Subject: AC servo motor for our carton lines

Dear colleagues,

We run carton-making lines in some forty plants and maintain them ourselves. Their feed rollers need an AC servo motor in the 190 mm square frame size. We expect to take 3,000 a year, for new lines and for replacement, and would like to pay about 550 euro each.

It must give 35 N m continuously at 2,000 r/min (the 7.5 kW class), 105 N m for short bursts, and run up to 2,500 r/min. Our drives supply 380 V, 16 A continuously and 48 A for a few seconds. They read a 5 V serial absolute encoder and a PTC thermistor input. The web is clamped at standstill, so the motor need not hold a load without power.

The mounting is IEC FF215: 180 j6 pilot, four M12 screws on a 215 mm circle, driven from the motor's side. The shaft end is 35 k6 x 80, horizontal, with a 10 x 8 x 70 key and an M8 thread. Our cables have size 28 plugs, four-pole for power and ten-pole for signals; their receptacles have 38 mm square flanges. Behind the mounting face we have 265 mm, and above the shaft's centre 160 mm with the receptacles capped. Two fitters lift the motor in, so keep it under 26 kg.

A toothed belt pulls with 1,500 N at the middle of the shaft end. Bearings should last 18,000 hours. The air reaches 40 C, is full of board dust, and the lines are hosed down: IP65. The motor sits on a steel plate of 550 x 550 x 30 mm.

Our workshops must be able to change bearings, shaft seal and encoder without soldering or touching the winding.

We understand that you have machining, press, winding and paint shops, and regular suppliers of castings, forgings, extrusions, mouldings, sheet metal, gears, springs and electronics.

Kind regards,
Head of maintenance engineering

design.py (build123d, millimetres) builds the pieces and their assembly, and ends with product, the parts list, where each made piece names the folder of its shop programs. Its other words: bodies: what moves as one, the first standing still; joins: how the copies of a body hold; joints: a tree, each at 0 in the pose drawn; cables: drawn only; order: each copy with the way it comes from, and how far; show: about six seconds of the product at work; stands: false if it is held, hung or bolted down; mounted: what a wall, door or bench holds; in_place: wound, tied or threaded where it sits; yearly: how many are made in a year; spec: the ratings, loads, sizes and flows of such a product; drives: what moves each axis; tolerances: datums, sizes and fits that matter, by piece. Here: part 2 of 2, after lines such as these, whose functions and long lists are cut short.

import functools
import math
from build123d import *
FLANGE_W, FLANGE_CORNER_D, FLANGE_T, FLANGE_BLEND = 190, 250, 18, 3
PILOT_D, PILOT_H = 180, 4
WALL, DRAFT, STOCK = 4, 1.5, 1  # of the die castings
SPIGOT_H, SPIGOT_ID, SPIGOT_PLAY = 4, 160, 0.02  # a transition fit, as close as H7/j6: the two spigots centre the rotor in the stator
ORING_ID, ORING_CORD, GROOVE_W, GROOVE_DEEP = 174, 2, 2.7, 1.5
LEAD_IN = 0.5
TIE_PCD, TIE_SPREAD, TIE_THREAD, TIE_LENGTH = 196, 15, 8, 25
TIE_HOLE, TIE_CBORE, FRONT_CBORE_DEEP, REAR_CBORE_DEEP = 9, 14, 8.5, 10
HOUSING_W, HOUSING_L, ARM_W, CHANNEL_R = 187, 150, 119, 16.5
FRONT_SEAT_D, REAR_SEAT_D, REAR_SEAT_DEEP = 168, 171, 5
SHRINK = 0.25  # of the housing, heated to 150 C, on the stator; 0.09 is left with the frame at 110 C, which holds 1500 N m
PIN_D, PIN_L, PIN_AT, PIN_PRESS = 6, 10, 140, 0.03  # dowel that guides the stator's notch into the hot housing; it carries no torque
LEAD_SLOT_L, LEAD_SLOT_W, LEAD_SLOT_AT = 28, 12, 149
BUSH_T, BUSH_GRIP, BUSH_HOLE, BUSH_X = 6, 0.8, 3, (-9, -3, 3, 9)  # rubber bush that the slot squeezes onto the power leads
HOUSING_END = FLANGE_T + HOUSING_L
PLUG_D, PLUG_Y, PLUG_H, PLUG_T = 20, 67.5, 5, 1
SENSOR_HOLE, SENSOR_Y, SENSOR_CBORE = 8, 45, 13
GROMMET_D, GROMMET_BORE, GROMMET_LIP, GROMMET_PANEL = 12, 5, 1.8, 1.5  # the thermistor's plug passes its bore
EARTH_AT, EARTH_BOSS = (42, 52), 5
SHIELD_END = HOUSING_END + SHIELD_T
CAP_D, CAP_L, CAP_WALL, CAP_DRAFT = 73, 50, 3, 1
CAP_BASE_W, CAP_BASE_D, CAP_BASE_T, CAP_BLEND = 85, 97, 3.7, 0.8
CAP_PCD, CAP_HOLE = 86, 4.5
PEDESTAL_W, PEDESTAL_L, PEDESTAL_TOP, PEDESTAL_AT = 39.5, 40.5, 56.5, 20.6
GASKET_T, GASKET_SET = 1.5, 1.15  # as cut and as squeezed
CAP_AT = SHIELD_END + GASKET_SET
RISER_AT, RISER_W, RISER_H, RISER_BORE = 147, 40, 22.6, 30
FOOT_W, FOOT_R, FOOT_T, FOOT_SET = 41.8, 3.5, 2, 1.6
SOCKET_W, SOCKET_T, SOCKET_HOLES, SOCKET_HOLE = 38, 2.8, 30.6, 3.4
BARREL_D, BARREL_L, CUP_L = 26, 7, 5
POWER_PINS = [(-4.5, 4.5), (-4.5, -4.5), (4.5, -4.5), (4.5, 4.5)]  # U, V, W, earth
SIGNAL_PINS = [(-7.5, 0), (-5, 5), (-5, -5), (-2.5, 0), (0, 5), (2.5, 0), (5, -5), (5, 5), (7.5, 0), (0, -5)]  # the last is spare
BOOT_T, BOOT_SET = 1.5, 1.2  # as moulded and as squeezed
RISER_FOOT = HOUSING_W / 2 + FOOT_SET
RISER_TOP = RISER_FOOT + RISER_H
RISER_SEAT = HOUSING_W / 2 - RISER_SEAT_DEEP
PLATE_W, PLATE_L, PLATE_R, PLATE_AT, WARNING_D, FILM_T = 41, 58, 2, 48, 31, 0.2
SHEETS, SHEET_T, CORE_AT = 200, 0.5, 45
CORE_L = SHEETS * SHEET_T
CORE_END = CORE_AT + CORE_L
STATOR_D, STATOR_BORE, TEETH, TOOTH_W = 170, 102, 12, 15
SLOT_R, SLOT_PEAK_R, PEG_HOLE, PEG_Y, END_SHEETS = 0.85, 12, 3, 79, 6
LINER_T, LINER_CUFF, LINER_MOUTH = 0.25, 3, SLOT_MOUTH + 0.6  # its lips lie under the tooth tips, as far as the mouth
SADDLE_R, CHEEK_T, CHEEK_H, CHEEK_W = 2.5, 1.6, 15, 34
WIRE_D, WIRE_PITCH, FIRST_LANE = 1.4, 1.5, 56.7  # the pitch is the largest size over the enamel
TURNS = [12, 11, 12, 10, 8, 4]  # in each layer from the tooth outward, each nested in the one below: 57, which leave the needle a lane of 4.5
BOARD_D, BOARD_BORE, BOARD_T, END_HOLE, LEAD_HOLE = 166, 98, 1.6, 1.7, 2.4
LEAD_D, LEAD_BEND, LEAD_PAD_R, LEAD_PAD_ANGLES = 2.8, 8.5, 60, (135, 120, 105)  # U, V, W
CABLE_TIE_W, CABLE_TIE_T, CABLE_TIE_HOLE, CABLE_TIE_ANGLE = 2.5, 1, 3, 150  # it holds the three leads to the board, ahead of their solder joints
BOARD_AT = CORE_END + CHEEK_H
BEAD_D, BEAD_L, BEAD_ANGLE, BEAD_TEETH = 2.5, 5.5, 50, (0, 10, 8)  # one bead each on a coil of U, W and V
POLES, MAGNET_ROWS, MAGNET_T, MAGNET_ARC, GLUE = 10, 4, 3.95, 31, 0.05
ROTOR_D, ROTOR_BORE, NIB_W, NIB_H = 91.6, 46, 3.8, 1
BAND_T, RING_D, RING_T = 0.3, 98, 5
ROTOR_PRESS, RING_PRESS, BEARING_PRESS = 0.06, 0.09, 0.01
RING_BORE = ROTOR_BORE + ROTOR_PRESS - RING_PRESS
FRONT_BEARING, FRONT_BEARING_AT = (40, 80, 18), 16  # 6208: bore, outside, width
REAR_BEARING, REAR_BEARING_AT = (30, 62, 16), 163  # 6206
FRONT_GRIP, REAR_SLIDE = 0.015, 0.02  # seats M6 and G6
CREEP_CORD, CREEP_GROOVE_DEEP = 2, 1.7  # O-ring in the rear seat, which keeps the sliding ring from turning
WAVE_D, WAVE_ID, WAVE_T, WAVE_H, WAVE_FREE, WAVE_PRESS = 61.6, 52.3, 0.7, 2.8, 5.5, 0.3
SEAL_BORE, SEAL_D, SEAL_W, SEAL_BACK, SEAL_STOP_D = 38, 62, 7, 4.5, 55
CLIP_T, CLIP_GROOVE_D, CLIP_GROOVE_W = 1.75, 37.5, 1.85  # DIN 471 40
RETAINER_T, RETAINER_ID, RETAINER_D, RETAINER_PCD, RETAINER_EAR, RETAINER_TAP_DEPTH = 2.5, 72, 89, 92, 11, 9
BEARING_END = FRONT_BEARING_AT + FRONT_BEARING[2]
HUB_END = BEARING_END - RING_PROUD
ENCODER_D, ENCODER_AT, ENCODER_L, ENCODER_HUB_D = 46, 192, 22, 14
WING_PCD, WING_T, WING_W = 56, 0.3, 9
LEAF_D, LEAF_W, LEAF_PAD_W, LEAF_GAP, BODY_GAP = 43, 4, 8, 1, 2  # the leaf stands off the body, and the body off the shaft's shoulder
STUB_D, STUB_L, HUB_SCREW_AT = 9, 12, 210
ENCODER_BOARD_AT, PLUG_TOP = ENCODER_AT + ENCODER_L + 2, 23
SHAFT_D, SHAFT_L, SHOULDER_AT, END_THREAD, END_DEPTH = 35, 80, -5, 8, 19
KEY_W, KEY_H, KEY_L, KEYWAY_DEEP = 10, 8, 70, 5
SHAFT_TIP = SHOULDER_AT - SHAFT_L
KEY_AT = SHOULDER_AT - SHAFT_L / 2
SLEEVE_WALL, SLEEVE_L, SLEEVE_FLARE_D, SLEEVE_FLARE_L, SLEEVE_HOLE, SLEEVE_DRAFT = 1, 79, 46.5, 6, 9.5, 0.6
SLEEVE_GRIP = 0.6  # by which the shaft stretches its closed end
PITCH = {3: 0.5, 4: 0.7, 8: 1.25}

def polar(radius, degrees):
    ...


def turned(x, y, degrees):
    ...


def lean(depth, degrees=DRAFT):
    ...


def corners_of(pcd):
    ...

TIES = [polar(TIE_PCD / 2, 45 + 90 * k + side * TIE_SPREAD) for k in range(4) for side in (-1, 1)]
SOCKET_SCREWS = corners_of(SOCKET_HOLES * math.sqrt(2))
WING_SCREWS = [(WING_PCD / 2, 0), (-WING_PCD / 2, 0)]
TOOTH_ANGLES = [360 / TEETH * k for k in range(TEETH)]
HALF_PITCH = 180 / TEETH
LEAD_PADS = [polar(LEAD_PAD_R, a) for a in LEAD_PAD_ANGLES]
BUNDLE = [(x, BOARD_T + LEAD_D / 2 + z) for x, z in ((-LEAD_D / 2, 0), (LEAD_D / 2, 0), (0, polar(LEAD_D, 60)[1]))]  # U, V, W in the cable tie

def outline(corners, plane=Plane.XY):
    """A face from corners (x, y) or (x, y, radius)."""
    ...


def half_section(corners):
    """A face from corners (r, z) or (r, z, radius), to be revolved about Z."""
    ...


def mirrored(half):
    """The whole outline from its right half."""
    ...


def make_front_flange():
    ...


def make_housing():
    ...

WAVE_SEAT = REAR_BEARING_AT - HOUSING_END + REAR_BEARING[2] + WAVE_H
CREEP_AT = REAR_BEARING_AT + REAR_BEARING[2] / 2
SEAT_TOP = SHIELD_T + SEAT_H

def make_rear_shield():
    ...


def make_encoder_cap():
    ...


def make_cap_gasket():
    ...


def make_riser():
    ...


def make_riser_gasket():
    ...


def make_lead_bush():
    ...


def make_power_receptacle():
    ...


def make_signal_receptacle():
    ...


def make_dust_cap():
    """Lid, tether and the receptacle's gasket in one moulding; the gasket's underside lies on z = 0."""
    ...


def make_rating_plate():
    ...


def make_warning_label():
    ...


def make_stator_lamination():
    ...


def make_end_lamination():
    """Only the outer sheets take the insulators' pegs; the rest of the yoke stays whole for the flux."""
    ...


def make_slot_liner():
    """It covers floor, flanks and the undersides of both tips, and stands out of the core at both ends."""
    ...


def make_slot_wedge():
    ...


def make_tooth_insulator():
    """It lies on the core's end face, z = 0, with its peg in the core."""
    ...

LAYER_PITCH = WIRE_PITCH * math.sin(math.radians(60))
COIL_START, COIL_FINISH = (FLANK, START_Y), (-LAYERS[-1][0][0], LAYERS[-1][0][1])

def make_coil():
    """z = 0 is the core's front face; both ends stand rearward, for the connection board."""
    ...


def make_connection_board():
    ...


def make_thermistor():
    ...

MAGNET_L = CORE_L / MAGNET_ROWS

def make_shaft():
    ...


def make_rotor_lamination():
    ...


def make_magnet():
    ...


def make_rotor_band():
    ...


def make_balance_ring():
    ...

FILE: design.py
def make_bearing_retainer():
    with BuildPart() as plate:
        with BuildSketch() as flat:
            Circle(RETAINER_D / 2)
            with Locations(*corners_of(RETAINER_PCD)):
                Circle(RETAINER_EAR / 2)
            fillet([v for v in flat.vertices() if abs(Vector(v).length - RETAINER_D / 2) < 0.01 and abs(v.Y) > 1], 4)
            Circle(RETAINER_ID / 2, mode=Mode.SUBTRACT)
            with Locations(*corners_of(RETAINER_PCD)):
                Circle(CAP_HOLE / 2, mode=Mode.SUBTRACT)
        extrude(amount=RETAINER_T)
    return plate.part


def sleeve_body(wall):
    """The sleeve's outside, or with wall = 0 the room for shaft and key; the shaft's end lies on z = 0."""
    length = SLEEVE_L - SLEEVE_WALL
    neck, r, flare = length - SLEEVE_FLARE_L, (SHAFT_D - SLEEVE_GRIP) / 2 + wall, SLEEVE_FLARE_D / 2 - SLEEVE_WALL + wall
    key_top = SHAFT_D / 2 + KEY_H - KEYWAY_DEEP
    with BuildPart() as body:
        revolve(half_section([(0, -wall), (r, -wall, 0.3 + wall), (r + lean(neck, SLEEVE_DRAFT), neck - 0.3 * wall), (flare, length - 0.8 - 0.3 * wall), (flare + 0.02, length), (0, length)]), Axis.Z)
        loft([outline(mirrored([(KEY_W / 2 + wall + grow, 10), (KEY_W / 2 + wall + grow, key_top + 1.3 * wall + grow, 0.4 + 0.8 * wall)]), Plane.XY.offset(z))
              for z, grow in ((-wall, 0), (length - 0.9, lean(length, SLEEVE_DRAFT)))], ruled=True)
    return body.part


def make_shaft_sleeve():
    outside, inside = sleeve_body(SLEEVE_WALL), sleeve_body(0)
    with BuildPart() as sleeve:
        add(outside)
        add(inside, mode=Mode.SUBTRACT)
        Hole(SLEEVE_HOLE / 2, 2 * SLEEVE_WALL)
    return sleeve.part


# ======== Bought parts ========
def ball_row(size, play=0):
    """The room that the balls run through."""
    bore, outside, width = size
    return Pos(Z=width / 2) * Solid.make_torus((bore + outside) / 4, 0.15 * (outside - bore) + play)


def inner_ring(size):
    bore, outside, width = size
    r, land = bore / 2, bore / 2 + 0.16 * (outside - bore)
    with BuildPart() as ring:
        revolve(half_section([(r, 0, 1), (land, 0), (land, width), (r, width, 1)]), Axis.Z)
        add(ball_row(size, 0.02), mode=Mode.SUBTRACT)
    return ring.part


def outer_ring(size):
    """With the row of balls and both shields, which lie below its faces."""
    bore, outside, width = size
    r, land, gap = outside / 2, outside / 2 - 0.13 * (outside - bore), bore / 2 + 0.16 * (outside - bore) + 0.05
    with BuildPart() as ring:
        revolve(half_section([(r, 0, 1), (r, width, 1), (land, width), (land, width - 0.5), (gap, width - 0.5), (gap, 0.5), (land, 0.5), (land, 0)]), Axis.Z)
        add(ball_row(size))
    return ring.part


def make_lip_seal():
    """The closed face lies on z = 0; the lips are drawn as they sit on the shaft."""
    r, room, w = SEAL_BORE / 2, (SEAL_D - SEAL_BORE) / 2, SEAL_W
    ring = [(0.93, 0), (1, 0.1), (1, 0.9), (0.93, 1), (0.76, 1), (0.72, 0.95), (0.72, 0.28)]
    lip = [(0.3, 0.28), (0.25, 0.42), (0.3, 0.56), (0.3, 0.76), (0.36, 0.8), (0.36, 0.88), (0.3, 0.95), (0.23, 0.95), (0, 0.72), (0.205, 0.28), (0.21, 0.18), (0, 0.1), (0, 0.04), (0.22, 0)]
    with BuildPart() as seal:
        revolve(half_section([(r + a * room, b * w) for a, b in ring] + [(r + a * w, b * w) for a, b in lip]), Axis.Z)
        with Locations((0, 0, 0.66 * w)):
            Torus(r + 0.34 * w, 0.07 * w)  # garter spring
    return seal.part


def make_wave_washer():
    """Its crests are drawn a little into the shield, on which they press."""
    wave = (WAVE_H + WAVE_PRESS - WAVE_T) / 2
    rims = [Edge.make_spline([(*polar(d / 2, a), wave + polar(wave, 3 * a)[0]) for a in range(0, 360, 10)], periodic=True) for d in (WAVE_ID, WAVE_D)]
    with BuildPart() as washer:
        extrude(Face.make_surface_from_curves(*rims), amount=WAVE_T, dir=(0, 0, 1))
    return washer.part


def make_circlip():
    inner, back, lug, gap, lug_w, eye = CLIP_GROOVE_D / 2, 4.4, 6, 5.6, 5, 2.5
    across = (gap + lug_w) / 2
    with BuildPart() as ring:
        with BuildSketch() as flat:
            with Locations((0, 0.2 * back)):
                Circle(inner + 0.8 * back)
            with Locations((-across, -0.6 * inner), (across, -0.6 * inner)):
                Rectangle(lug_w, inner + lug, align=(Align.CENTER, Align.MAX))
            Circle(inner + lug, mode=Mode.INTERSECT)
            Circle(inner, mode=Mode.SUBTRACT)
            Rectangle(gap, inner + 2 * lug, align=(Align.CENTER, Align.MAX), mode=Mode.SUBTRACT)
            fillet(flat.vertices(), 0.15 * back)
            down = math.sqrt((inner + lug - eye) ** 2 - across**2)
            with Locations((-across, -down), (across, -down)):
                Circle(eye / 2, mode=Mode.SUBTRACT)
        extrude(amount=CLIP_T)
    return ring.part


def o_ring(bore, cord):
    with BuildPart() as ring:
        Torus((bore + cord) / 2, cord / 2)
    return ring.part


def make_key():
    with BuildPart() as key:
        with BuildSketch():
            SlotOverall(KEY_L, KEY_W)
        extrude(amount=KEY_H)
        chamfer(key.faces().sort_by(Axis.Z)[0].edges() + key.faces().sort_by(Axis.Z)[-1].edges(), LEAD_IN)
    return key.part


def make_cup_plug():
    r = PLUG_D / 2 + 0.05
    with BuildPart() as plug:
        revolve(half_section([(0, 0), (r, 0, 1.5), (r, PLUG_H + 0.5), (r - PLUG_T, PLUG_H + 0.5), (r - PLUG_T, PLUG_T, 0.5), (0, PLUG_T)]), Axis.Z)
    return plug.part


def make_grommet():
    """The panel's outer face lies on z = 0."""
    r, rim, groove, under = GROMMET_BORE / 2, GROMMET_D / 2, SENSOR_HOLE / 2, -GROMMET_PANEL - GROMMET_LIP
    with BuildPart() as grommet:
        revolve(half_section([(r, GROMMET_LIP, 0.3), (rim, GROMMET_LIP, 0.6), (rim, 0), (groove, 0), (groove, -GROMMET_PANEL), (rim, -GROMMET_PANEL), (rim, under, 0.6), (r, under, 0.3)]), Axis.Z)
    return grommet.part


LUG_T, LUG_REACH, LUG_TUBE = 1.6, 14, 4.2


def make_earth_lug():
    with BuildPart() as lug:
        with BuildSketch():
            Circle(4)
            Rectangle(LUG_REACH / 2 + 1, LUG_TUBE - 1, align=(Align.MIN, Align.CENTER))
            Circle(2.15, mode=Mode.SUBTRACT)
        extrude(amount=LUG_T)
        with BuildSketch(Plane.YZ.offset(LUG_REACH / 2)):
            with Locations((0, LUG_TUBE / 2 - 0.2)):
                Circle(LUG_TUBE / 2)
                Circle(1.3, mode=Mode.SUBTRACT)
        extrude(amount=LUG_REACH / 2)
    return lug.part


def make_cable_tie():
    """Drawn tight round three leads and the web between the board's two holes, its tail cut off; the board's underside lies on z = 0."""
    head_w, head_h = 4.6, 3.6

    def loop(grow):
        r = LEAD_D / 2 + grow
        return outline(mirrored([(LEAD_D + grow, -grow, 0.8 + grow), (LEAD_D + grow, BUNDLE[0][1] + lean(r, 15), r), (0, BUNDLE[2][1] + 2 * r, r)]), Plane.XZ)

    with BuildPart() as tie:
        extrude(loop(CABLE_TIE_T), CABLE_TIE_W / 2, both=True)
        with Locations((LEAD_D + CABLE_TIE_T / 2, 0, BOARD_T + 0.2)):
            Box(head_w, head_w, head_h, align=(Align.MIN, Align.CENTER, Align.MIN))
        extrude(loop(0), CABLE_TIE_W / 2, both=True, mode=Mode.SUBTRACT)
    return tie.part


def make_encoder_body():
    """z = 0 is the shaft's shoulder; two pads carry the leaf, and three posts the board."""
    with BuildPart() as body:
        revolve(half_section([(ENCODER_HUB_D / 2 + 0.05, BODY_GAP), (ENCODER_D / 2, BODY_GAP), (ENCODER_D / 2, ENCODER_L, 1), (ENCODER_HUB_D / 2 + 0.05, ENCODER_L)]), Axis.Z)
        with BuildSketch(Plane.XY.offset(BODY_GAP)):
            with PolarLocations((LEAF_D - LEAF_W) / 2, 2, start_angle=90):
                Rectangle(LEAF_W, LEAF_PAD_W)
        extrude(amount=-LEAF_GAP)
        with BuildSketch(Plane.XY.offset(ENCODER_L)):
            with PolarLocations(ENCODER_D / 2 - 4, 3, start_angle=30):
                Circle(2.5)
        extrude(amount=ENCODER_BOARD_AT - ENCODER_AT - ENCODER_L)
    return body.part


def make_encoder_hub():
    r, seat = ENCODER_HUB_D / 2, HUB_SCREW_AT - ENCODER_AT
    with BuildPart() as hub:
        revolve(half_section([(STUB_D / 2 + LEAD_IN, 0), (r, 0), (r, ENCODER_L), (4, ENCODER_L), (4, seat), (2.25, seat), (2.25, STUB_L + 0.5), (STUB_D / 2, STUB_L + 0.5), (STUB_D / 2, LEAD_IN)]), Axis.Z)
    return hub.part


def make_encoder_mount():
    """A ring leaf, fast to the body's pads above and below and to the shield left and right; its feet lie on z = 0.

    The four free arcs between them are stiff in twist and give 8 N a millimetre along the shaft: 0.5 mm of growth and tolerance costs 4 N and 180 MPa.
    """
    rise, knee, toe = ENCODER_AT + BODY_GAP - LEAF_GAP - HOUSING_END - SEAT_TOP, ENCODER_D / 2 + 0.6, WING_PCD / 2 + 4.5
    with BuildPart() as mount:
        with BuildSketch(Plane.XY.offset(rise)):
            Circle(LEAF_D / 2)
        extrude(amount=-WING_T)
        extrude(outline(mirrored([(toe, WING_T), (knee + WING_T, WING_T), (knee + WING_T, rise)]) + mirrored([(toe, 0), (knee, 0), (knee, rise - WING_T)])[::-1], Plane.XZ), WING_W / 2, both=True)
        Hole(LEAF_D / 2 - LEAF_W, 2 * rise)
        with Locations(*WING_SCREWS):
            Hole(SOCKET_HOLE / 2, 1)
    return mount.part


PLUG_THICK, PLUG_PITCH, PLUG_L, SOCKET_WALL, SIGNAL_WAYS, SENSOR_WAYS = 3, 1.5, 7, 0.8, 9, 2


def plug_width(ways):
    return ways * PLUG_PITCH + 0.5


def make_encoder_board():
    """The socket at the top takes the cap's harness; the one at the bottom takes the thermistor and passes it on."""
    with BuildPart() as board:
        with BuildSketch():
            Circle(ENCODER_D / 2 - 0.5)
            Circle(5, mode=Mode.SUBTRACT)
        extrude(amount=BOARD_T)
        with BuildSketch(Plane.XY.offset(BOARD_T)):  # processor, line driver and regulator
            for place, size in (((-13, 0), (7, 7)), ((13, 3), (4, 5)), ((13, -5), (3, 3))):
                with Locations(place):
                    Rectangle(*size)
        extrude(amount=1.2)
        for ways, turn in ((SIGNAL_WAYS, 0), (SENSOR_WAYS, 180)):  # keyed sockets, open toward the rim
            with Locations(Rot(Z=turn) * Pos(0, PLUG_TOP - PLUG_L + 1, BOARD_T)):
                Box(plug_width(ways) + 2 * SOCKET_WALL, PLUG_L - 1, PLUG_THICK + 2 * SOCKET_WALL, align=(Align.CENTER, Align.CENTER, Align.MIN))
            with Locations(Rot(Z=turn) * Pos(0, PLUG_TOP - PLUG_L, BOARD_T + SOCKET_WALL)):
                Box(plug_width(ways), PLUG_L, PLUG_THICK, align=(Align.CENTER, Align.MIN, Align.MIN), mode=Mode.SUBTRACT)
                Box(2, PLUG_L, PLUG_THICK + 1, align=(Align.CENTER, Align.MIN, Align.MIN), mode=Mode.SUBTRACT)
    return board.part


def keyed_plug(ways):
    with BuildPart() as plug:
        Box(plug_width(ways) + 0.04, PLUG_L, PLUG_THICK, align=(Align.CENTER, Align.MAX, Align.MIN))
        Box(1.8, PLUG_L, PLUG_THICK + 0.7, align=(Align.CENTER, Align.MAX, Align.MIN))
    return plug.part


def shank(d, length):
    tip = 0.5 * PITCH[d]
    return [(0, -length), (d / 2 - tip, -length), (d / 2, tip - length), (d / 2, 0)]


def socket_screw(d, length, head_d, key):
    """ISO 4762."""
    with BuildPart() as screw:
        revolve(half_section(shank(d, length) + [(head_d / 2, 0), (head_d / 2, 0.9 * d), (head_d / 2 - 0.1 * d, d), (0, d)]), Axis.Z)
        with BuildSketch(Plane.XY.offset(d)):
            RegularPolygon(key / 2, 6, major_radius=False)
        extrude(amount=-0.55 * d, mode=Mode.SUBTRACT)
    return screw.part


def make_button_screw():
    """ISO 7380 M4 x 10."""
    with BuildPart() as screw:
        revolve(half_section(shank(4, 10) + [(3.8, 0), (3.8, 0.4), (2.8, 2.2, 2), (0, 2.2)]), Axis.Z)
        with BuildSketch(Plane.XY.offset(2.2)):
            RegularPolygon(1.25, 6, major_radius=False)
        extrude(amount=-1.3, mode=Mode.SUBTRACT)
    return screw.part


def make_guide_pin():
    """ISO 2338."""
    with BuildPart() as pin:
        Cylinder(PIN_D / 2, PIN_L, align=(Align.CENTER, Align.CENTER, Align.MIN))
        chamfer(pin.edges().filter_by(GeomType.CIRCLE), 0.1 * PIN_D)
    return pin.part


SEMS = {3: (7, 0.5, 5.8, 0.8, 5.6, 2.4), 4: (9, 0.8, 7.4, 0.9, 7, 3.1)}  # diameter and height of plain washer, spring washer and head


def sems_grip(d, length):
    return length - SEMS[d][1] - SEMS[d][3]


def sems_screw(d, length):
    """A cross-recessed pan head screw with captive spring and plain washers; the plain washer lies on z = 0."""
    washer_d, washer_t, spring_d, spring_t, head_d, head_h = SEMS[d]
    under, top = washer_t + spring_t, washer_t + spring_t + head_h
    with BuildPart() as screw:
        revolve(half_section(shank(d, sems_grip(d, length)) + [(washer_d / 2, 0), (washer_d / 2, washer_t), (spring_d / 2, washer_t), (spring_d / 2, under - 0.15), (head_d / 2 - 0.4, under - 0.15),
                                                               (head_d / 2 - 0.4, under), (head_d / 2, under), (head_d / 2, top, 0.55 * head_h), (0, top)]), Axis.Z)
        for plane in (Plane.XZ, Plane.YZ):
            extrude(outline(mirrored([(0.15 * d, top - 0.55 * d), (0.55 * d, top + 0.1)]), plane), 0.11 * d, both=True, mode=Mode.SUBTRACT)
    return screw.part


# ======== Places ========
AXIS_Z = FLANGE_W / 2
MOTOR = Plane((0, 0, AXIS_Z), x_dir=(-1, 0, 0), z_dir=(0, 1, 0))
FORWARD, UPWARD = Rot(Y=180), Rot(X=-90)
PEDESTAL_STATION = CAP_AT + PEDESTAL_AT
EARTH_TURN = -60
PLUG_AT = ENCODER_BOARD_AT + BOARD_T + SOCKET_WALL
BEAD_REACH = polar(SADDLE_R + WIRE_PITCH / 2 + (len(TURNS) - 1) * LAYER_PITCH + polar(WIRE_PITCH / 2, 30)[0] + BEAD_D / 2, BEAD_ANGLE)
BEAD_X, BEAD_Y, BEAD_AT = TOOTH_W / 2 + LINER_T - SADDLE_R + BEAD_REACH[0], COIL_FINISH[1] - LEAD_IN, CORE_END + LINER_CUFF + BEAD_REACH[1]


def at(station, x=0, y=0, turn=0):
    return MOTOR.location * Pos(x, y, station) * Rot(Z=turn)


def upright(station, height, x=0):
    return Location((x, station, AXIS_Z + height))


if __name__ == "__main__":
    stator_sheet, end_sheet, rotor_sheet, magnet, coil = make_stator_lamination(), make_end_lamination(), make_rotor_lamination(), make_magnet(), make_coil()
    insulator, liner, wedge, ring, dust_cap = make_tooth_insulator(), make_slot_liner(), make_slot_wedge(), make_balance_ring(), make_dust_cap()
    tie_screw, button_screw, joint_ring, bead = socket_screw(TIE_THREAD, TIE_LENGTH, 13, 6), make_button_screw(), o_ring(ORING_ID, ORING_CORD), make_thermistor()
    riser_screw, receptacle_screw, cap_screw, wing_screw = sems_screw(3, 35), sems_screw(3, 10), sems_screw(4, 12), sems_screw(3, 6)
    assembly = Compound(children=[
        at(0) * make_front_flange(),  # Front flange-1
        at(FLANGE_T) * make_housing(),  # Housing-1
        at(HOUSING_END) * make_rear_shield(),  # Rear shield-1
        *[at(FRONT_CBORE_DEEP, x, y) * FORWARD * tie_screw for x, y in TIES],  # Tie screw
        *[at(SHIELD_END - REAR_CBORE_DEEP, x, y) * tie_screw for x, y in TIES],  # Tie screw
        at(FLANGE_T - GROOVE_DEEP / 2) * joint_ring,  # O-ring-1
        at(HOUSING_END + GROOVE_DEEP / 2) * joint_ring,  # O-ring-2
        at(SHIELD_END - PLUG_H, 0, PLUG_Y) * make_cup_plug(),  # Cup plug-1
        at(SHIELD_END - WALL + GROMMET_PANEL, 0, SENSOR_Y) * make_grommet(),  # Sensor grommet-1
        *[at(CORE_AT + k * SHEET_T) * end_sheet for k in (*range(END_SHEETS), *range(SHEETS - END_SHEETS, SHEETS))],  # End lamination
        *[at(CORE_AT + k * SHEET_T) * stator_sheet for k in range(END_SHEETS, SHEETS - END_SHEETS)],  # Stator lamination
        *[at(CORE_AT - LINER_CUFF, turn=a + HALF_PITCH) * liner for a in TOOTH_ANGLES],  # Slot liner
        *[at(CORE_AT, turn=a) * FORWARD * insulator for a in TOOTH_ANGLES],  # Tooth insulator
        *[at(CORE_END, turn=a) * insulator for a in TOOTH_ANGLES],  # Tooth insulator
        *[at(CORE_AT, turn=a) * coil for a in TOOTH_ANGLES],  # Coil
        *[at(CORE_AT - LINER_CUFF, turn=a + HALF_PITCH) * wedge for a in TOOTH_ANGLES],  # Slot wedge
        *[at(BEAD_AT, turn=TOOTH_ANGLES[k]) * Pos(BEAD_X, BEAD_Y) * UPWARD * bead for k in BEAD_TEETH],  # Thermistor
        at(BOARD_AT) * make_connection_board(),  # Connection board-1
        at(BOARD_AT, *polar(LEAD_PAD_R, CABLE_TIE_ANGLE), CABLE_TIE_ANGLE) * make_cable_tie(),  # Cable tie-1
        at(PIN_AT, 0, -HOUSING_W / 2) * UPWARD * make_guide_pin(),  # Stator guide pin-1
        at(0) * make_shaft(),  # Shaft-1
        at(CORE_AT - RING_T) * ring,  # Balance ring-1
        at(CORE_END) * ring,  # Balance ring-2
        *[at(CORE_AT + k * SHEET_T) * rotor_sheet for k in range(SHEETS)],  # Rotor lamination
        *[at(CORE_AT + row * MAGNET_L, turn=360 / POLES * k) * magnet for row in range(MAGNET_ROWS) for k in range(POLES)],  # Magnet
        at(CORE_AT) * make_rotor_band(),  # Rotor band-1
        at(FRONT_BEARING_AT) * inner_ring(FRONT_BEARING),  # Front bearing inner ring-1
        at(FRONT_BEARING_AT) * outer_ring(FRONT_BEARING),  # Front bearing outer ring-1
        at(BEARING_END) * make_bearing_retainer(),  # Bearing retainer-1
        *[at(BEARING_END + RETAINER_T, x, y) * button_screw for x, y in corners_of(RETAINER_PCD)],  # Retainer screw
        at(FRONT_BEARING_AT - CLIP_T) * make_circlip(),  # Circlip-1
        at(SEAL_BACK) * FORWARD * make_lip_seal(),  # Shaft seal-1
        at(REAR_BEARING_AT) * inner_ring(REAR_BEARING),  # Rear bearing inner ring-1
        at(REAR_BEARING_AT) * outer_ring(REAR_BEARING),  # Rear bearing outer ring-1
        at(REAR_BEARING_AT + REAR_BEARING[2]) * make_wave_washer(),  # Wave washer-1
        at(CREEP_AT) * o_ring(REAR_BEARING[1], CREEP_CORD),  # Bearing O-ring-1
        upright(KEY_AT, SHAFT_D / 2 - KEYWAY_DEEP) * Rot(Z=90) * make_key(),  # Key-1
        at(SHAFT_TIP) * make_shaft_sleeve(),  # Shaft sleeve-1
        at(HOUSING_END + EARTH_BOSS, *EARTH_AT, EARTH_TURN + 180) * FORWARD * make_earth_lug(),  # Earth lug-1
        at(HOUSING_END + EARTH_BOSS - LUG_T, *EARTH_AT) * FORWARD * sems_screw(4, 10),  # Earth screw-1
        upright(LEAD_SLOT_AT, RISER_SEAT - BUSH_T) * make_lead_bush(),  # Lead bush-1
        upright(RISER_AT, RISER_FOOT - (FOOT_T + FOOT_SET) / 2) * make_riser_gasket(),  # Riser gasket-1
        upright(RISER_AT, RISER_FOOT) * make_riser(),  # Riser-1
        upright(RISER_AT, RISER_TOP) * dust_cap,  # Dust cap-1
        upright(RISER_AT, RISER_TOP + BOOT_SET) * make_power_receptacle(),  # Power receptacle-1
        *[upright(RISER_AT + y, RISER_TOP + BOOT_SET + SOCKET_T, x) * riser_screw for x, y in SOCKET_SCREWS],  # Riser screw
        at(ENCODER_AT) * make_encoder_body(),  # Encoder body-1
        at(ENCODER_AT) * make_encoder_hub(),  # Encoder hub-1
        at(HOUSING_END + SEAT_TOP) * make_encoder_mount(),  # Encoder mount-1
        at(ENCODER_BOARD_AT) * make_encoder_board(),  # Encoder board-1
        at(PLUG_AT, 0, PLUG_TOP) * keyed_plug(SIGNAL_WAYS),  # Encoder plug-1
        at(PLUG_AT, 0, -PLUG_TOP, 180) * keyed_plug(SENSOR_WAYS),  # Thermistor plug-1
        at(HUB_SCREW_AT) * socket_screw(4, 12, 7, 3),  # Encoder hub screw-1
        *[at(HOUSING_END + SEAT_TOP + WING_T, x, y) * wing_screw for x, y in WING_SCREWS],  # Encoder mount screw
        at(SHIELD_END - (GASKET_T - GASKET_SET) / 2) * make_cap_gasket(),  # Cap gasket-1
        at(CAP_AT) * make_encoder_cap(),  # Encoder cap-1
        *[at(CAP_AT + CAP_BASE_T, x, y) * cap_screw for x, y in corners_of(CAP_PCD)],  # Cap screw
        upright(PEDESTAL_STATION, PEDESTAL_TOP) * dust_cap,  # Dust cap-2

        upright(PEDESTAL_STATION, PEDESTAL_TOP + BOOT_SET) * make_signal_receptacle(),  # Signal receptacle-1
        *[upright(PEDESTAL_STATION + y, PEDESTAL_TOP + BOOT_SET + SOCKET_T, x) * receptacle_screw for x, y in SOCKET_SCREWS],  # Receptacle screw
        upright(PLATE_AT, HOUSING_W / 2) * make_rating_plate(),  # Rating plate-1
        at(CAP_AT + CAP_L) * make_warning_label(),  # Warning label-1
    ])


# ======== Product ========
def copies(name, count, first=1):
    return [f"{name}-{k}" for k in range(first, first + count)]


def made(folder, material, finish, **more):
    return {"folder": folder, "material": material, "finish": finish, **more}


def bought(name, material, finish, grams, **more):
    return {"bought": name, "material": material, "finish": finish, "grams": grams, **more}


def sems(d, length):
    thread = {"male": True, "d": d, "pitch": PITCH[d], "from": [0, 0, 0], "to": [0, 0, -sems_grip(d, length)]}
    return {"bought": f"cross-recessed pan head screw M{d}x{length} with captive spring and plain washers", "material": "steel", "finish": "zinc steel", "threads": [thread]}


def fit(diameter, z, size, **more):
    """The band of a round face on the shaft's axis, on its size as drawn."""
    return {"at": [diameter / 2, 0, z], "size": size, **more}


def shoulder(diameter, z, band):
    """The band of a face square to the shaft's axis, each way from its place over datum A."""
    return {"at": [diameter / 2, 0, z], "place": band}


def iso_band(over_nominal, lower, upper):
    """The deviations of an ISO 286 fit, on a size that is drawn over its nominal one."""
    return [round(limit - over_nominal, 3) for limit in (lower, upper)]


def put(names, way, travel):
    return {"put": [names] if isinstance(names, str) else names, "from": way, "travel": travel}


def stacked(sheets):
    return [{"put": sheets[:1]}, *[put(sheet, REAR, 2) for sheet in sheets[1:]]]


def on_lead(x, y, station, way):
    """A point of a lead and its direction, both as the pieces on the axis are built."""
    return ["stator", list(MOTOR.from_local_coords((x, y, station))), [-way[0], way[2], way[1]]]


def lead(d, colour, *points):
    return {"d": d, "finish": f"{colour} plastic", "through": [on_lead(*p) for p in points]}


FRONT, REAR, UP, DOWN = [0, -1, 0], [0, 1, 0], [0, 0, 1], [0, 0, -1]
BLACK = "#29282b paint"
ENCODER = "absolute encoder 46 mm, 17 bit a turn and 16 bit of turns, 5 V 0.1 A, RS-485, to 115 C, blind hollow shaft 9, with ring spring mount and thermistor socket"
FRONT_BALL, REAR_BALL = (f"deep groove ball bearing {size}, polyurea grease to 150 C" for size in ("6208-2Z C3, 40 x 80 x 18", "6206-2Z C3, 30 x 62 x 16"))
STATOR_SHEETS = copies("End lamination", END_SHEETS) + copies("Stator lamination", SHEETS - 2 * END_SHEETS) + copies("End lamination", END_SHEETS, END_SHEETS + 1)
ROTOR_SHEETS = copies("Rotor lamination", SHEETS)
MAGNETS, COILS = copies("Magnet", POLES * MAGNET_ROWS), copies("Coil", TEETH)
LINERS, WEDGES, INSULATORS = copies("Slot liner", TEETH), copies("Slot wedge", TEETH), copies("Tooth insulator", 2 * TEETH)
BEADS, RETAINER_SCREWS = copies("Thermistor", len(BEAD_TEETH)), copies("Retainer screw", 4)
ENCODER_PARTS = ["Encoder body-1", "Encoder hub-1", "Encoder mount-1", "Encoder board-1"]
POWER_CUPS, SIGNAL_CUPS = (top + BOOT_SET - BARREL_L - CUP_L for top in (RISER_TOP, PEDESTAL_TOP))
SINKS, RISES, GOES_BACK, GOES_FORWARD = (0, -1, 0), (0, 1, 0), (0, 0, 1), (0, 0, -1)
LUG_MOUTH = [a + b for a, b in zip(EARTH_AT, polar(LUG_REACH, EARTH_TURN))]
LOOP_R, LOOP_AT, LOOP_PITCH = RISER_SEAT - BUSH_T - LEAD_BEND, BOARD_AT + 6, LEAD_D + 0.1  # the power leads' slack lies behind the board, away from the rotor
PHASE_TURN, EARTH_LOOP_TURN = 160, 20  # where the loops turn back
SENSOR_LOOP, BEAD_RETURN_R, BEAD_LINK_R, HARNESS_BEND = 28.5, 58, 61, 3.4
COAXIAL = 0.025  # of seats that are turned in one chucking
LOCATING_BAND, LENGTH_BAND = 0.03, 0.05  # of the front bearing's shoulders and boss, and of the other faces that place circlip, wave washer and encoder
FRONT_SPIGOT, REAR_SPIGOT = fit(FRONT_SEAT_D - SPIGOT_PLAY, FLANGE_T + SPIGOT_H / 2, "js6"), fit(REAR_SEAT_D - SPIGOT_PLAY, -SPIGOT_H / 2, "js6")
STATOR_SEAT = fit(STATOR_D - SHRINK, CORE_AT - FLANGE_T + CORE_L / 2, "JS7")
ROTOR_SEAT = fit(ROTOR_BORE + ROTOR_PRESS, CORE_AT + CORE_L / 2, "js6")


def round_axis(radius, degrees, station, way):
    """A point of a lead that circles the shaft, anticlockwise if way is 1."""
    return (*polar(radius, degrees), station, (*polar(way, degrees + 90), 0))


def slack_loop(k, station, bend, turn, way, back=LEAD_PAD_R, dip=0):
    """From a cup of the power receptacle through the bush and the board's notch, then along the rim and back on a smaller circle, dipping toward the board."""
    (x, y), lane, middle = POWER_PINS[k], BUSH_X[k], (LOOP_R + back) / 2
    start, apex = math.degrees(math.atan2(LOOP_R, lane - way * bend)), turn + way * math.degrees((LOOP_R - middle) / middle)
    across, drop, along = lane - x, POWER_CUPS - RISER_SEAT, LEAD_SLOT_AT - RISER_AT - y
    return [(x, POWER_CUPS, RISER_AT + y, SINKS), (x + across / 2, POWER_CUPS - drop / 2, LEAD_SLOT_AT - along / 2, (across / drop, -0.42, along / drop)),
            (lane, RISER_SEAT, LEAD_SLOT_AT, SINKS), (lane, RISER_SEAT - BUSH_T, LEAD_SLOT_AT, SINKS), (lane, LOOP_R, LEAD_SLOT_AT + LEAD_BEND, GOES_BACK),
            round_axis(LOOP_R, start, station, way), round_axis(LOOP_R, (start + turn) / 2, station, way), round_axis(LOOP_R, turn, station, way),
            (*polar(middle, apex), station - 0.1 * dip, (*polar(-1, apex), -dip / 30)), (*polar(back, turn), station - 0.7 * dip, (*polar(-way, turn + 90), -dip / 30))]


def power_lead(k):
    """A flying lead of the wound stator. It is fed out through the slot from behind and soldered with the receptacle held 50 above the riser;
    the slack slides back through the bush, and comes out again when the receptacle is lifted. The cable tie takes the pull off its solder joint."""
    station, pad, radius, tied = LOOP_AT + k * LOOP_PITCH, LEAD_PAD_ANGLES[k], LEAD_PAD_R + BUNDLE[k][0], BOARD_AT + BUNDLE[k][1]
    return [*slack_loop(k, station, station - LEAD_SLOT_AT - LEAD_BEND, PHASE_TURN, 1, radius, station - tied), round_axis(radius, CABLE_TIE_ANGLE, tied, -1),
            *[round_axis(radius, passed, station - LOOP_PITCH, -1) for passed in LEAD_PAD_ANGLES[:k]],
            (*LEAD_PADS[k], BOARD_AT + BOARD_T, (*polar(0.8, pad - 90), -0.6))]


def earth_lead():
    """Its loop also lets the shield stand off while the lug is screwed on."""
    station = HOUSING_END + EARTH_BOSS - LUG_TUBE / 2
    return [*slack_loop(3, station, station - LEAD_SLOT_AT - LEAD_BEND, EARTH_LOOP_TURN, -1), (*LUG_MOUTH, station, (*polar(-1, EARTH_TURN), 0))]


def encoder_lead(k):
    """A lead of the cap's harness. Its fold behind the encoder lets the cap stand 100 off while the plug goes in."""
    (x, y), lane, bend = SIGNAL_PINS[k], (k - SIGNAL_WAYS // 2) * PLUG_PITCH, HARNESS_BEND
    plug, crest = PLUG_AT + PLUG_THICK / 2, PLUG_TOP + 2 * bend
    return [(lane, PLUG_TOP, plug, RISES), (lane, PLUG_TOP + bend, plug + bend, GOES_BACK), (lane, PLUG_TOP, plug + 2 * bend, SINKS),
            (lane, -PLUG_TOP, plug + 2 * bend, SINKS), (lane, -PLUG_TOP - bend, plug + 3 * bend, GOES_BACK), (lane, -PLUG_TOP, plug + 4 * bend, RISES),
            (lane, PLUG_TOP, plug + 4 * bend, RISES), (lane, crest, plug + 2 * bend, GOES_FORWARD), (lane, crest, PEDESTAL_STATION + y + 2 * bend, GOES_FORWARD),
            (lane, crest + 2 * bend, PEDESTAL_STATION + y, RISES), (x, SIGNAL_CUPS, PEDESTAL_STATION + y, RISES)]


def from_bead(tooth, side, height, way):
    """A point of one of a bead's two leads, which lie along the coil head."""
    return (*turned(BEAD_X + 0.6 * side, height, TOOTH_ANGLES[tooth]), BEAD_AT, (*turned(0, way, TOOTH_ANGLES[tooth]), 0))


def bead_link(first, second):
    """The lead from one bead of the triple set to the next, over the coil heads."""
    start, end = (90 + (TOOTH_ANGLES[k] + 180) % 360 - 180 for k in (first, second))
    return [from_bead(first, 1, BEAD_Y, -1), *[round_axis(BEAD_LINK_R, a, BEAD_AT + 1.3, -1) for a in (start - 20, (start + end) / 2 - 12, end - 4)], from_bead(second, -1, BEAD_Y, 1)]


def sensor_lead(side):
    """From an end of the triple set over the coil heads, caged by the cheeks and the board and varnished with the winding, to the top of the board's bore.
    Only the short way from there to the grommet is free; half a turn round the encoder is the slack for closing the shield."""
    tooth, lane, loop, plug = BEAD_TEETH[0 if side < 0 else -1], 0.8 * side, SENSOR_LOOP - 0.8 * side, PLUG_AT + PLUG_THICK / 2
    start, x = 90 + (TOOTH_ANGLES[tooth] + 180) % 360 - 180, BEAD_X + 0.6 * side
    back = [round_axis(BEAD_RETURN_R, a, BEAD_AT + 1.3, 1) for a in range(round(start) - 4, 75, 21)] if side > 0 else []
    inward = [from_bead(tooth, side, BEAD_Y, -1), *back, (x, BOARD_BORE / 2 + 1.5, BEAD_AT, SINKS), (x, SENSOR_Y + 1 - 0.5 * side, BOARD_AT + BOARD_T, GOES_BACK)]
    return [*inward, (lane, SENSOR_Y, SHIELD_END - 2 * WALL, GOES_BACK), (lane, SENSOR_Y, CAP_AT, GOES_BACK), (*polar(loop + 4, 105), CAP_AT + 11, (-0.7, -0.7, 0.1)),
            *[round_axis(loop, a, CAP_AT + 6 + a / 20, 1) for a in (150, 200, 245)], (-lane, -SENSOR_LOOP - 1, plug - 5, GOES_BACK), (-lane, -PLUG_TOP, plug, RISES)]


product = {
    "name": "AC servo motor, 190 frame, 35 N m, 2000 r/min, 380 V",
    "yearly": 3000,
    "pieces": {
        "Front flange": made("front_flange", "aluminium A356", BLACK),  # the mounting face is masked and stays bright
        "Housing": made("housing", "aluminium 6063-T6", BLACK),
        "Rear shield": made("rear_shield", "aluminium A356", BLACK),
        "Encoder cap": made("encoder_cap", "aluminium A380", BLACK),
        "Riser": made("riser", "aluminium A380", BLACK),
        "Shaft": made("shaft", "alloy steel 42CrMo4", "bright steel"),
        "Stator lamination": made("stator_lamination", "electrical steel M400-50A", "grey steel"),
        "End lamination": made("end_lamination", "electrical steel M400-50A", "grey steel"),
        "Rotor lamination": made("rotor_lamination", "electrical steel M400-50A", "grey steel"),
        "Tooth insulator": made("tooth_insulator", "PPS-GF40", "#e6dfc8 plastic"),
        "Slot liner": made("slot_liner", "PET", "white plastic"),
        "Slot wedge": made("slot_wedge", "PPS-GF40", "#c9b26a plastic"),
        "Connection board": made("connection_board", "FR4", "green"),
        "Balance ring": made("balance_ring", "aluminium 6061-T6", "aluminium"),
        "Bearing retainer": made("bearing_retainer", "structural steel S355", "zinc steel"),
        "Cap gasket": made("cap_gasket", "silicone", "black rubber"),
        "Riser gasket": made("riser_gasket", "silicone", "black rubber"),
        "Lead bush": made("lead_bush", "silicone", "#a8462e rubber"),
        "Dust cap": made("dust_cap", "rubber NBR", "black rubber"),
        "Shaft sleeve": made("shaft_sleeve", "LDPE", "#e3c43c plastic", flexible=True),
        "Rating plate": made("rating_plate", "PET", "#d4d5da plastic"),
        "Warning label": made("warning_label", "PET", "white plastic"),
        "Coil": bought("enamelled copper winding wire 1.4 mm, IEC 60317-13 grade 2, 200 C: 57 turns, 16.2 m", "copper", "copper", 223),  # the wire is bought and wound here; drawn as one bundle
        "Magnet": bought("arc magnet, sintered NdFeB N38UH, nickel plated, 31 degrees x 25 x 4", "neodymium", "nickel", 19),
        "Rotor band": bought("glass fibre banding tape in epoxy, class H, 0.3 thick", "glass fibre", "#d8cf9f plastic", 17),
        "Front bearing inner ring": bought(FRONT_BALL, "bearing steel", "bright steel", 115),
        "Front bearing outer ring": bought(FRONT_BALL, "bearing steel", "bright steel", 255),
        "Rear bearing inner ring": bought(REAR_BALL, "bearing steel", "bright steel", 62),
        "Rear bearing outer ring": bought(REAR_BALL, "bearing steel", "bright steel", 138),
        "Shaft seal": bought(f"rotary shaft seal {SEAL_BORE} x {SEAL_D} x {SEAL_W}, type AS, FKM", "rubber FKM", "black rubber", 30),
        "Wave washer": bought(f"wave spring washer for bearing 6206, {WAVE_D} x {WAVE_ID} x {WAVE_T}, free height {WAVE_FREE}, 190 N at {WAVE_H}", "spring steel", "bright steel", 4.6, flexible=True),
        "Circlip": bought("shaft circlip DIN 471 40 x 1.75, groove 37.5 x 1.85", "spring steel", "blackened spring steel", 6, flexible=True),
        "Key": bought("parallel key DIN6885 A 10 x 8 x 70, steel C45", "steel C45", "bright steel", 42),
        "O-ring": {"bought": f"ORING {ORING_ID}x{ORING_CORD}", "material": "rubber FKM"},
        "Bearing O-ring": {"bought": f"ORING {REAR_BEARING[1]}x{CREEP_CORD}", "material": "rubber FKM"},
        "Cup plug": bought("cup plug for a 20 mm bore, 5.5 deep, 1 thick", "steel", "blackened steel", 4.5),
        "Sensor grommet": bought("silicone rubber grommet for an 8 mm hole, 8 x 5, 1.5 mm panel", "silicone", "black rubber", 0.5, flexible=True),
        "Power receptacle": bought("flange receptacle, size 28, 4 silver-plated pins of 3.6 mm, 500 V 50 A, to 125 C, solder cups", "zinc", "black paint", 55),
        "Signal receptacle": bought("flange receptacle, size 28, 10 pins, 250 V 5 A, to 125 C, solder cups", "zinc", "black paint", 50),
        "Encoder body": bought(ENCODER, "aluminium", "black plastic", 60),
        "Encoder hub": bought(ENCODER, "stainless steel", "bright steel", 17),
        "Encoder mount": bought(ENCODER, "stainless spring steel", "bright steel", 1.7),
        "Encoder board": bought(ENCODER, "FR4", "green plastic", 7),
        "Encoder plug": bought(f"keyed crimp plug, {SIGNAL_WAYS} ways, {PLUG_PITCH} mm pitch", "PA6", "white plastic", 0.4),
        "Thermistor plug": bought(f"keyed crimp plug, {SENSOR_WAYS} ways, {PLUG_PITCH} mm pitch", "PA6", "white plastic", 0.1),
        "Thermistor": bought("PTC thermistor, sleeved bead of a triple set DIN 44082, 145 C", "glass", "#2b57a5 plastic", 0.2),
        "Cable tie": bought(f"cable tie 100 x {CABLE_TIE_W}, heat-stabilised PA46, to 150 C", "PA46", "#c8b98a plastic", 0.1, flexible=True),
        "Earth lug": bought("bare ring terminal 2.5 mm2, M4", "copper, tinned", "tin", 1.2),
        "Tie screw": {"bought": f"ISO4762 M{TIE_THREAD}x{TIE_LENGTH}", "finish": "blackened steel"},
        "Retainer screw": {"bought": "ISO7380 M4x10"},
        "Encoder hub screw": {"bought": "ISO4762 M4x12"},
        "Stator guide pin": {"bought": f"ISO2338 {PIN_D}x{PIN_L}", "finish": "blackened steel"},
        "Riser screw": sems(3, 35),
        "Receptacle screw": sems(3, 10),
        "Encoder mount screw": sems(3, 6),
        "Cap screw": sems(4, 12),
        "Earth screw": sems(4, 10),
    },
    "bodies": {
        "stator": ["Front flange-1"],
        "rotor": ["Shaft-1", *copies("Balance ring", 2), *ROTOR_SHEETS, *MAGNETS, "Rotor band-1", "Front bearing inner ring-1", "Rear bearing inner ring-1",
                  "Circlip-1", "Key-1", "Shaft sleeve-1", "Encoder hub-1", "Encoder hub screw-1"],
    },
    "joins": [
        *[[a, b, "glue"] for sheets in (STATOR_SHEETS, ROTOR_SHEETS) for a, b in zip(sheets, sheets[1:])],  # bonding varnish on the strip
        *[[sheet, "Housing-1", "press"] for sheet in STATOR_SHEETS],  # the housing is heated and shrunk on
        *[[part, "Shaft-1", "press"] for part in (*ROTOR_SHEETS, *copies("Balance ring", 2))],  # heated and shrunk on
        *[[part, "Shaft-1", "press"] for part in ("Front bearing inner ring-1", "Rear bearing inner ring-1", "Key-1")],
        ["Shaft sleeve-1", "Shaft-1", "press"],  # it guards the shaft in shipping and is pulled off by hand before use
        # Each magnet and each liner is bonded to all the sheets that it touches; one is named
        *[[magnet, ROTOR_SHEETS[(2 * (k // POLES) + 1) * SHEETS // (2 * MAGNET_ROWS)], "glue"] for k, magnet in enumerate(MAGNETS)],
        *[[magnet, "Rotor band-1", "glue"] for magnet in MAGNETS],
        *[[liner, STATOR_SHEETS[SHEETS // 2], "glue"] for liner in LINERS],  # the wound stator is dipped in varnish and baked
        *[[insulator, STATOR_SHEETS[0 if k < TEETH else -1], "glue"] for k, insulator in enumerate(INSULATORS)],
        *[[liner, part, "glue"] for parts in (COILS, WEDGES) for liner, part in zip(LINERS, parts)],
        *[[coil, "Connection board-1", "solder"] for coil in COILS],
        ["Cable tie-1", "Connection board-1", "tie"],
        *[[bead, COILS[k], "glue"] for bead, k in zip(BEADS, BEAD_TEETH)],
        ["Balance ring-1", ROTOR_SHEETS[0], "glue"],
        ["Balance ring-2", ROTOR_SHEETS[-1], "glue"],
        *[[screw, "Front flange-1", "glue"] for screw in RETAINER_SCREWS],  # thread locker
        ["Encoder hub screw-1", "Shaft-1", "glue"],  # thread locker
        ["Stator guide pin-1", "Housing-1", "press"],
        ["Lead bush-1", "Housing-1", "press"],
        ["Front bearing outer ring-1", "Front flange-1", "press"],
        ["Shaft seal-1", "Front flange-1", "press"],
        ["Cup plug-1", "Rear shield-1", "press"],
        *[[plug, "Encoder board-1", "press"] for plug in ("Encoder plug-1", "Thermistor plug-1")],  # a friction latch, plugged by hand
        ["Rating plate-1", "Housing-1", "glue"],
        ["Warning label-1", "Encoder cap-1", "glue"],
    ],
    "joints": [{"name": "shaft", "type": "hinge", "on": "stator", "moves": "rotor", "at": [0, 0, AXIS_Z], "axis": FRONT}],
    "drives": [{"joint": "shaft", "by": ["Coil-1", "Magnet-1"], "rated": 35, "peak": 105, "speed": 15000, "brake": False}],  # all twelve coils on all forty magnets
    # Supply and signals, all from the drive in its cabinet, which also holds the fuses, the overload trip and the stop circuit:
    #   U, V, W   380 V, 16 A rated, 48 A for seconds: power receptacle (50 A a pin), three 2.5 mm2 FEP leads, connection board, twelve coils in two parallel paths, star
    #   earth     power receptacle, one 2.5 mm2 lead, lug on its own screw in the rear shield; on by bare seats to housing, flange, riser and cap
    #   encoder   5 V 0.1 A, 0 V, serial pair, 3.6 V battery pair and screen: signal receptacle, seven leads, keyed plug on the encoder's board
    #   PTC       the drive's sensor input, under 2.5 V: signal receptacle, two more leads of that plug, keyed plug on the same board, three beads in series, one in each phase
    "cables": [
        *[lead(LEAD_D, colour, *power_lead(k)) for k, colour in enumerate(("red", "white", "blue"))],
        lead(LEAD_D, "#8fb52a", *earth_lead()),
        *[lead(1.1, colour, *encoder_lead(k)) for k, colour in enumerate(("red", "black", "blue", "yellow", "brown", "white", "grey", "orange", "orange"))],
        *[lead(1, "white", *sensor_lead(side)) for side in (-1, 1)],
        *[lead(1, "yellow", *bead_link(*teeth)) for teeth in zip(BEAD_TEETH, BEAD_TEETH[1:])],
    ],
    "order": [
        {"group": "board", "steps": [{"put": ["Connection board-1"]}, {"put": ["Cable tie-1"], "in_place": "tied"}]},  # with the three phase leads soldered on
        {"group": "wound stator", "steps": [
            *stacked(STATOR_SHEETS),
            put(LINERS, REAR, CORE_L + 5),
            put(INSULATORS[:TEETH], FRONT, 10),
            put(INSULATORS[TEETH:], REAR, 10),
            {"put": COILS, "in_place": "wound"},
            put(WEDGES, FRONT, CORE_L + 20),
            put(BEADS, REAR, 10),
            put("@board", REAR, 10)]},
        {"group": "rotor core", "steps": stacked(ROTOR_SHEETS)},
        {"group": "rotor", "steps": [
            {"put": ["Shaft-1"]},
            put("Balance ring-1", REAR, 170),
            put("@rotor core", REAR, 165),
            *[put(MAGNETS[row * POLES:(row + 1) * POLES], REAR, CORE_L + 5) for row in range(MAGNET_ROWS)],
            put("Balance ring-2", REAR, 65),
            {"put": ["Rotor band-1"], "in_place": "wound"},
            put(["Rear bearing inner ring-1", "Rear bearing outer ring-1"], REAR, 45)]},
        {"group": "front end", "steps": [
            {"put": ["Front flange-1"]},
            put(["Front bearing inner ring-1", "Front bearing outer ring-1"], REAR, 25),
            put("Bearing retainer-1", REAR, 10),
            put(RETAINER_SCREWS, REAR, 15),
            put("@rotor", REAR, 130),
            put("Circlip-1", FRONT, 105),
            put("Shaft seal-1", FRONT, 95),
            put("O-ring-1", REAR, 195)]},
        {"group": "rear end", "steps": [
            {"put": ["Rear shield-1"]},
            put("Cup plug-1", REAR, 10),
            put("Sensor grommet-1", REAR, 10),
            put("Earth lug-1", FRONT, 15),
            put("Earth screw-1", FRONT, 20),
            put("Wave washer-1", FRONT, 25),
            put("Bearing O-ring-1", FRONT, 15),
            put("O-ring-2", FRONT, 10)]},
        {"group": "cap", "steps": [  # its harness is soldered and tested on the bench
            {"put": ["Encoder cap-1"]},
            put("Signal receptacle-1", UP, 20),
            {"put": ["Dust cap-2"], "in_place": "opened"},  # its gasket is laid under the receptacle, and its lid closed last
            put(copies("Receptacle screw", 4), UP, 30)]},
        {"put": ["Housing-1"]},
        put("Stator guide pin-1", DOWN, 15),
        put("@wound stator", REAR, 140),
        put("Lead bush-1", UP, 10),  # over the four leads, which stand out of the slot
        put("Riser gasket-1", UP, 10),
        put("Riser-1", UP, 10),
        put("Power receptacle-1", UP, 50),
        {"put": ["Dust cap-1"], "in_place": "opened"},  # likewise
        put(copies("Riser screw", 4), UP, 40),
        put("@rear end", REAR, 45),
        put(copies("Tie screw", 8, 9), REAR, 35),
        # The rotor is guided at both ends all the way in: the flange on two rods in the housing's tie holes, the tail on a mandrel that
        # is screwed over the encoder's stub and slides in the shield's shaft hole. Both come out once the rear bearing is home.
        put("@front end", FRONT, 210),
        put(copies("Tie screw", 8), FRONT, 35),
        put(ENCODER_PARTS, REAR, 20),
        put("Encoder hub screw-1", REAR, 25),
        put(copies("Encoder mount screw", 2), REAR, 35),
        put("Thermistor plug-1", DOWN, 8),
        put("Cap gasket-1", REAR, 40),
        put("Encoder plug-1", UP, 8),  # with the cap standing off on its harness
        put("@cap", REAR, 40),
        put(copies("Cap screw", 4), REAR, 55),
        put("Key-1", UP, 10),
        put("Shaft sleeve-1", FRONT, 85),
        put("Rating plate-1", UP, 5),
        put("Warning label-1", REAR, 5),
    ],
    "tolerances": {
        "Front flange": {"general": "ISO 2768-mK", "datums": [[*polar(TIE_PCD / 2, 45), FLANGE_T], FRONT_SPIGOT["at"]], "features": [
            FRONT_SPIGOT,
            fit(FRONT_BEARING[1] - FRONT_GRIP, (FRONT_BEARING_AT + HUB_END) / 2, "JS6", position=COAXIAL),  # 80 M6
            shoulder(FRONT_BEARING[1] - 4, FRONT_BEARING_AT, LOCATING_BAND),
            shoulder(FRONT_BEARING[1] + 4, HUB_END, LOCATING_BAND),
            fit(PILOT_D, -PILOT_H / 2, [-0.014, 0.014], position=2 * COAXIAL)]},  # 180 j6, its lower limit opened by 0.003 for the lathe
        "Housing": {"general": "ISO 2768-mK", "datums": [[*polar(TIE_PCD / 2, 20), HOUSING_L], STATOR_SEAT["at"]], "features": [
            STATOR_SEAT,
            shoulder(ORING_ID, 0, LENGTH_BAND),
            fit(FRONT_SEAT_D, SPIGOT_H / 2, "JS7", position=COAXIAL),
            fit(REAR_SEAT_D, HOUSING_L - SPIGOT_H / 2, "JS7", position=COAXIAL)]},
        "Rear shield": {"general": "ISO 2768-mK", "datums": [[*polar(TIE_PCD / 2, 20), 0], REAR_SPIGOT["at"]], "features": [
            REAR_SPIGOT,
            shoulder((WAVE_D + WAVE_ID) / 2, WAVE_SEAT, LENGTH_BAND),
            shoulder(ENCODER_D, SEAT_TOP, LENGTH_BAND),
            *[fit(REAR_BEARING[1] + REAR_SLIDE, CREEP_AT - HOUSING_END + side * GROOVE_W, "JS6", position=COAXIAL) for side in (-1, 1)]]},  # 62 G6
        "Shaft": {"general": "ISO 2768-mK", "datums": [[ENCODER_HUB_D / 2 - 1, 0, ENCODER_AT], ROTOR_SEAT["at"]], "features": [
            fit(SHAFT_D + BEARING_PRESS, KEY_AT, "js6"),  # 35 k6
            fit(FRONT_BEARING[0] + BEARING_PRESS, FRONT_BEARING_AT + FRONT_BEARING[2] / 2, iso_band(BEARING_PRESS, 0.002, 0.013)),  # 40 k5
            shoulder((CLIP_GROOVE_D + FRONT_BEARING[0]) / 2, FRONT_BEARING_AT - CLIP_GROOVE_W, LENGTH_BAND),
            shoulder(FRONT_BEARING[0] + 4, BEARING_END, LOCATING_BAND),
            shoulder(REAR_BEARING[0] + 4, REAR_BEARING_AT, LENGTH_BAND),
            ROTOR_SEAT,
            fit(REAR_BEARING[0] + BEARING_PRESS, CREEP_AT, iso_band(BEARING_PRESS, 0.002, 0.011))]},  # 30 k5
        **dict.fromkeys(("Stator lamination", "End lamination"), {"features": [fit(STATOR_D, SHEET_T / 2, [-0.04, 0.08])]}),
        "Rotor lamination": {"features": [fit(ROTOR_BORE, SHEET_T / 2, [-0.035, 0.04])]},
        "Balance ring": {"general": "ISO 2768-mK", "features": [fit(RING_BORE, RING_T / 2, "JS7")]},
    },
    "show": [{"move": {"shaft": 90}, "seconds": 0.8}, {"move": {"shaft": -90}, "seconds": 1.2}, {"move": {"shaft": 0}, "seconds": 0.8}, {"move": {"shaft": 720}, "seconds": 3.2, "steady": True}],
    "stands": False,
    "mounted": ["Front flange-1"],
    "spec": {"grams": 23000, "volts": 380, "watts": 7500, "ip": 65, "mates": [["Front flange-1", "PCD 215"]],
             "loads": [{"joint": "shaft", "newton_metres": 105}, {"on": "Shaft-1", "newtons": 1500, "way": DOWN, "at": [0, KEY_AT, AXIS_Z]}]},
}
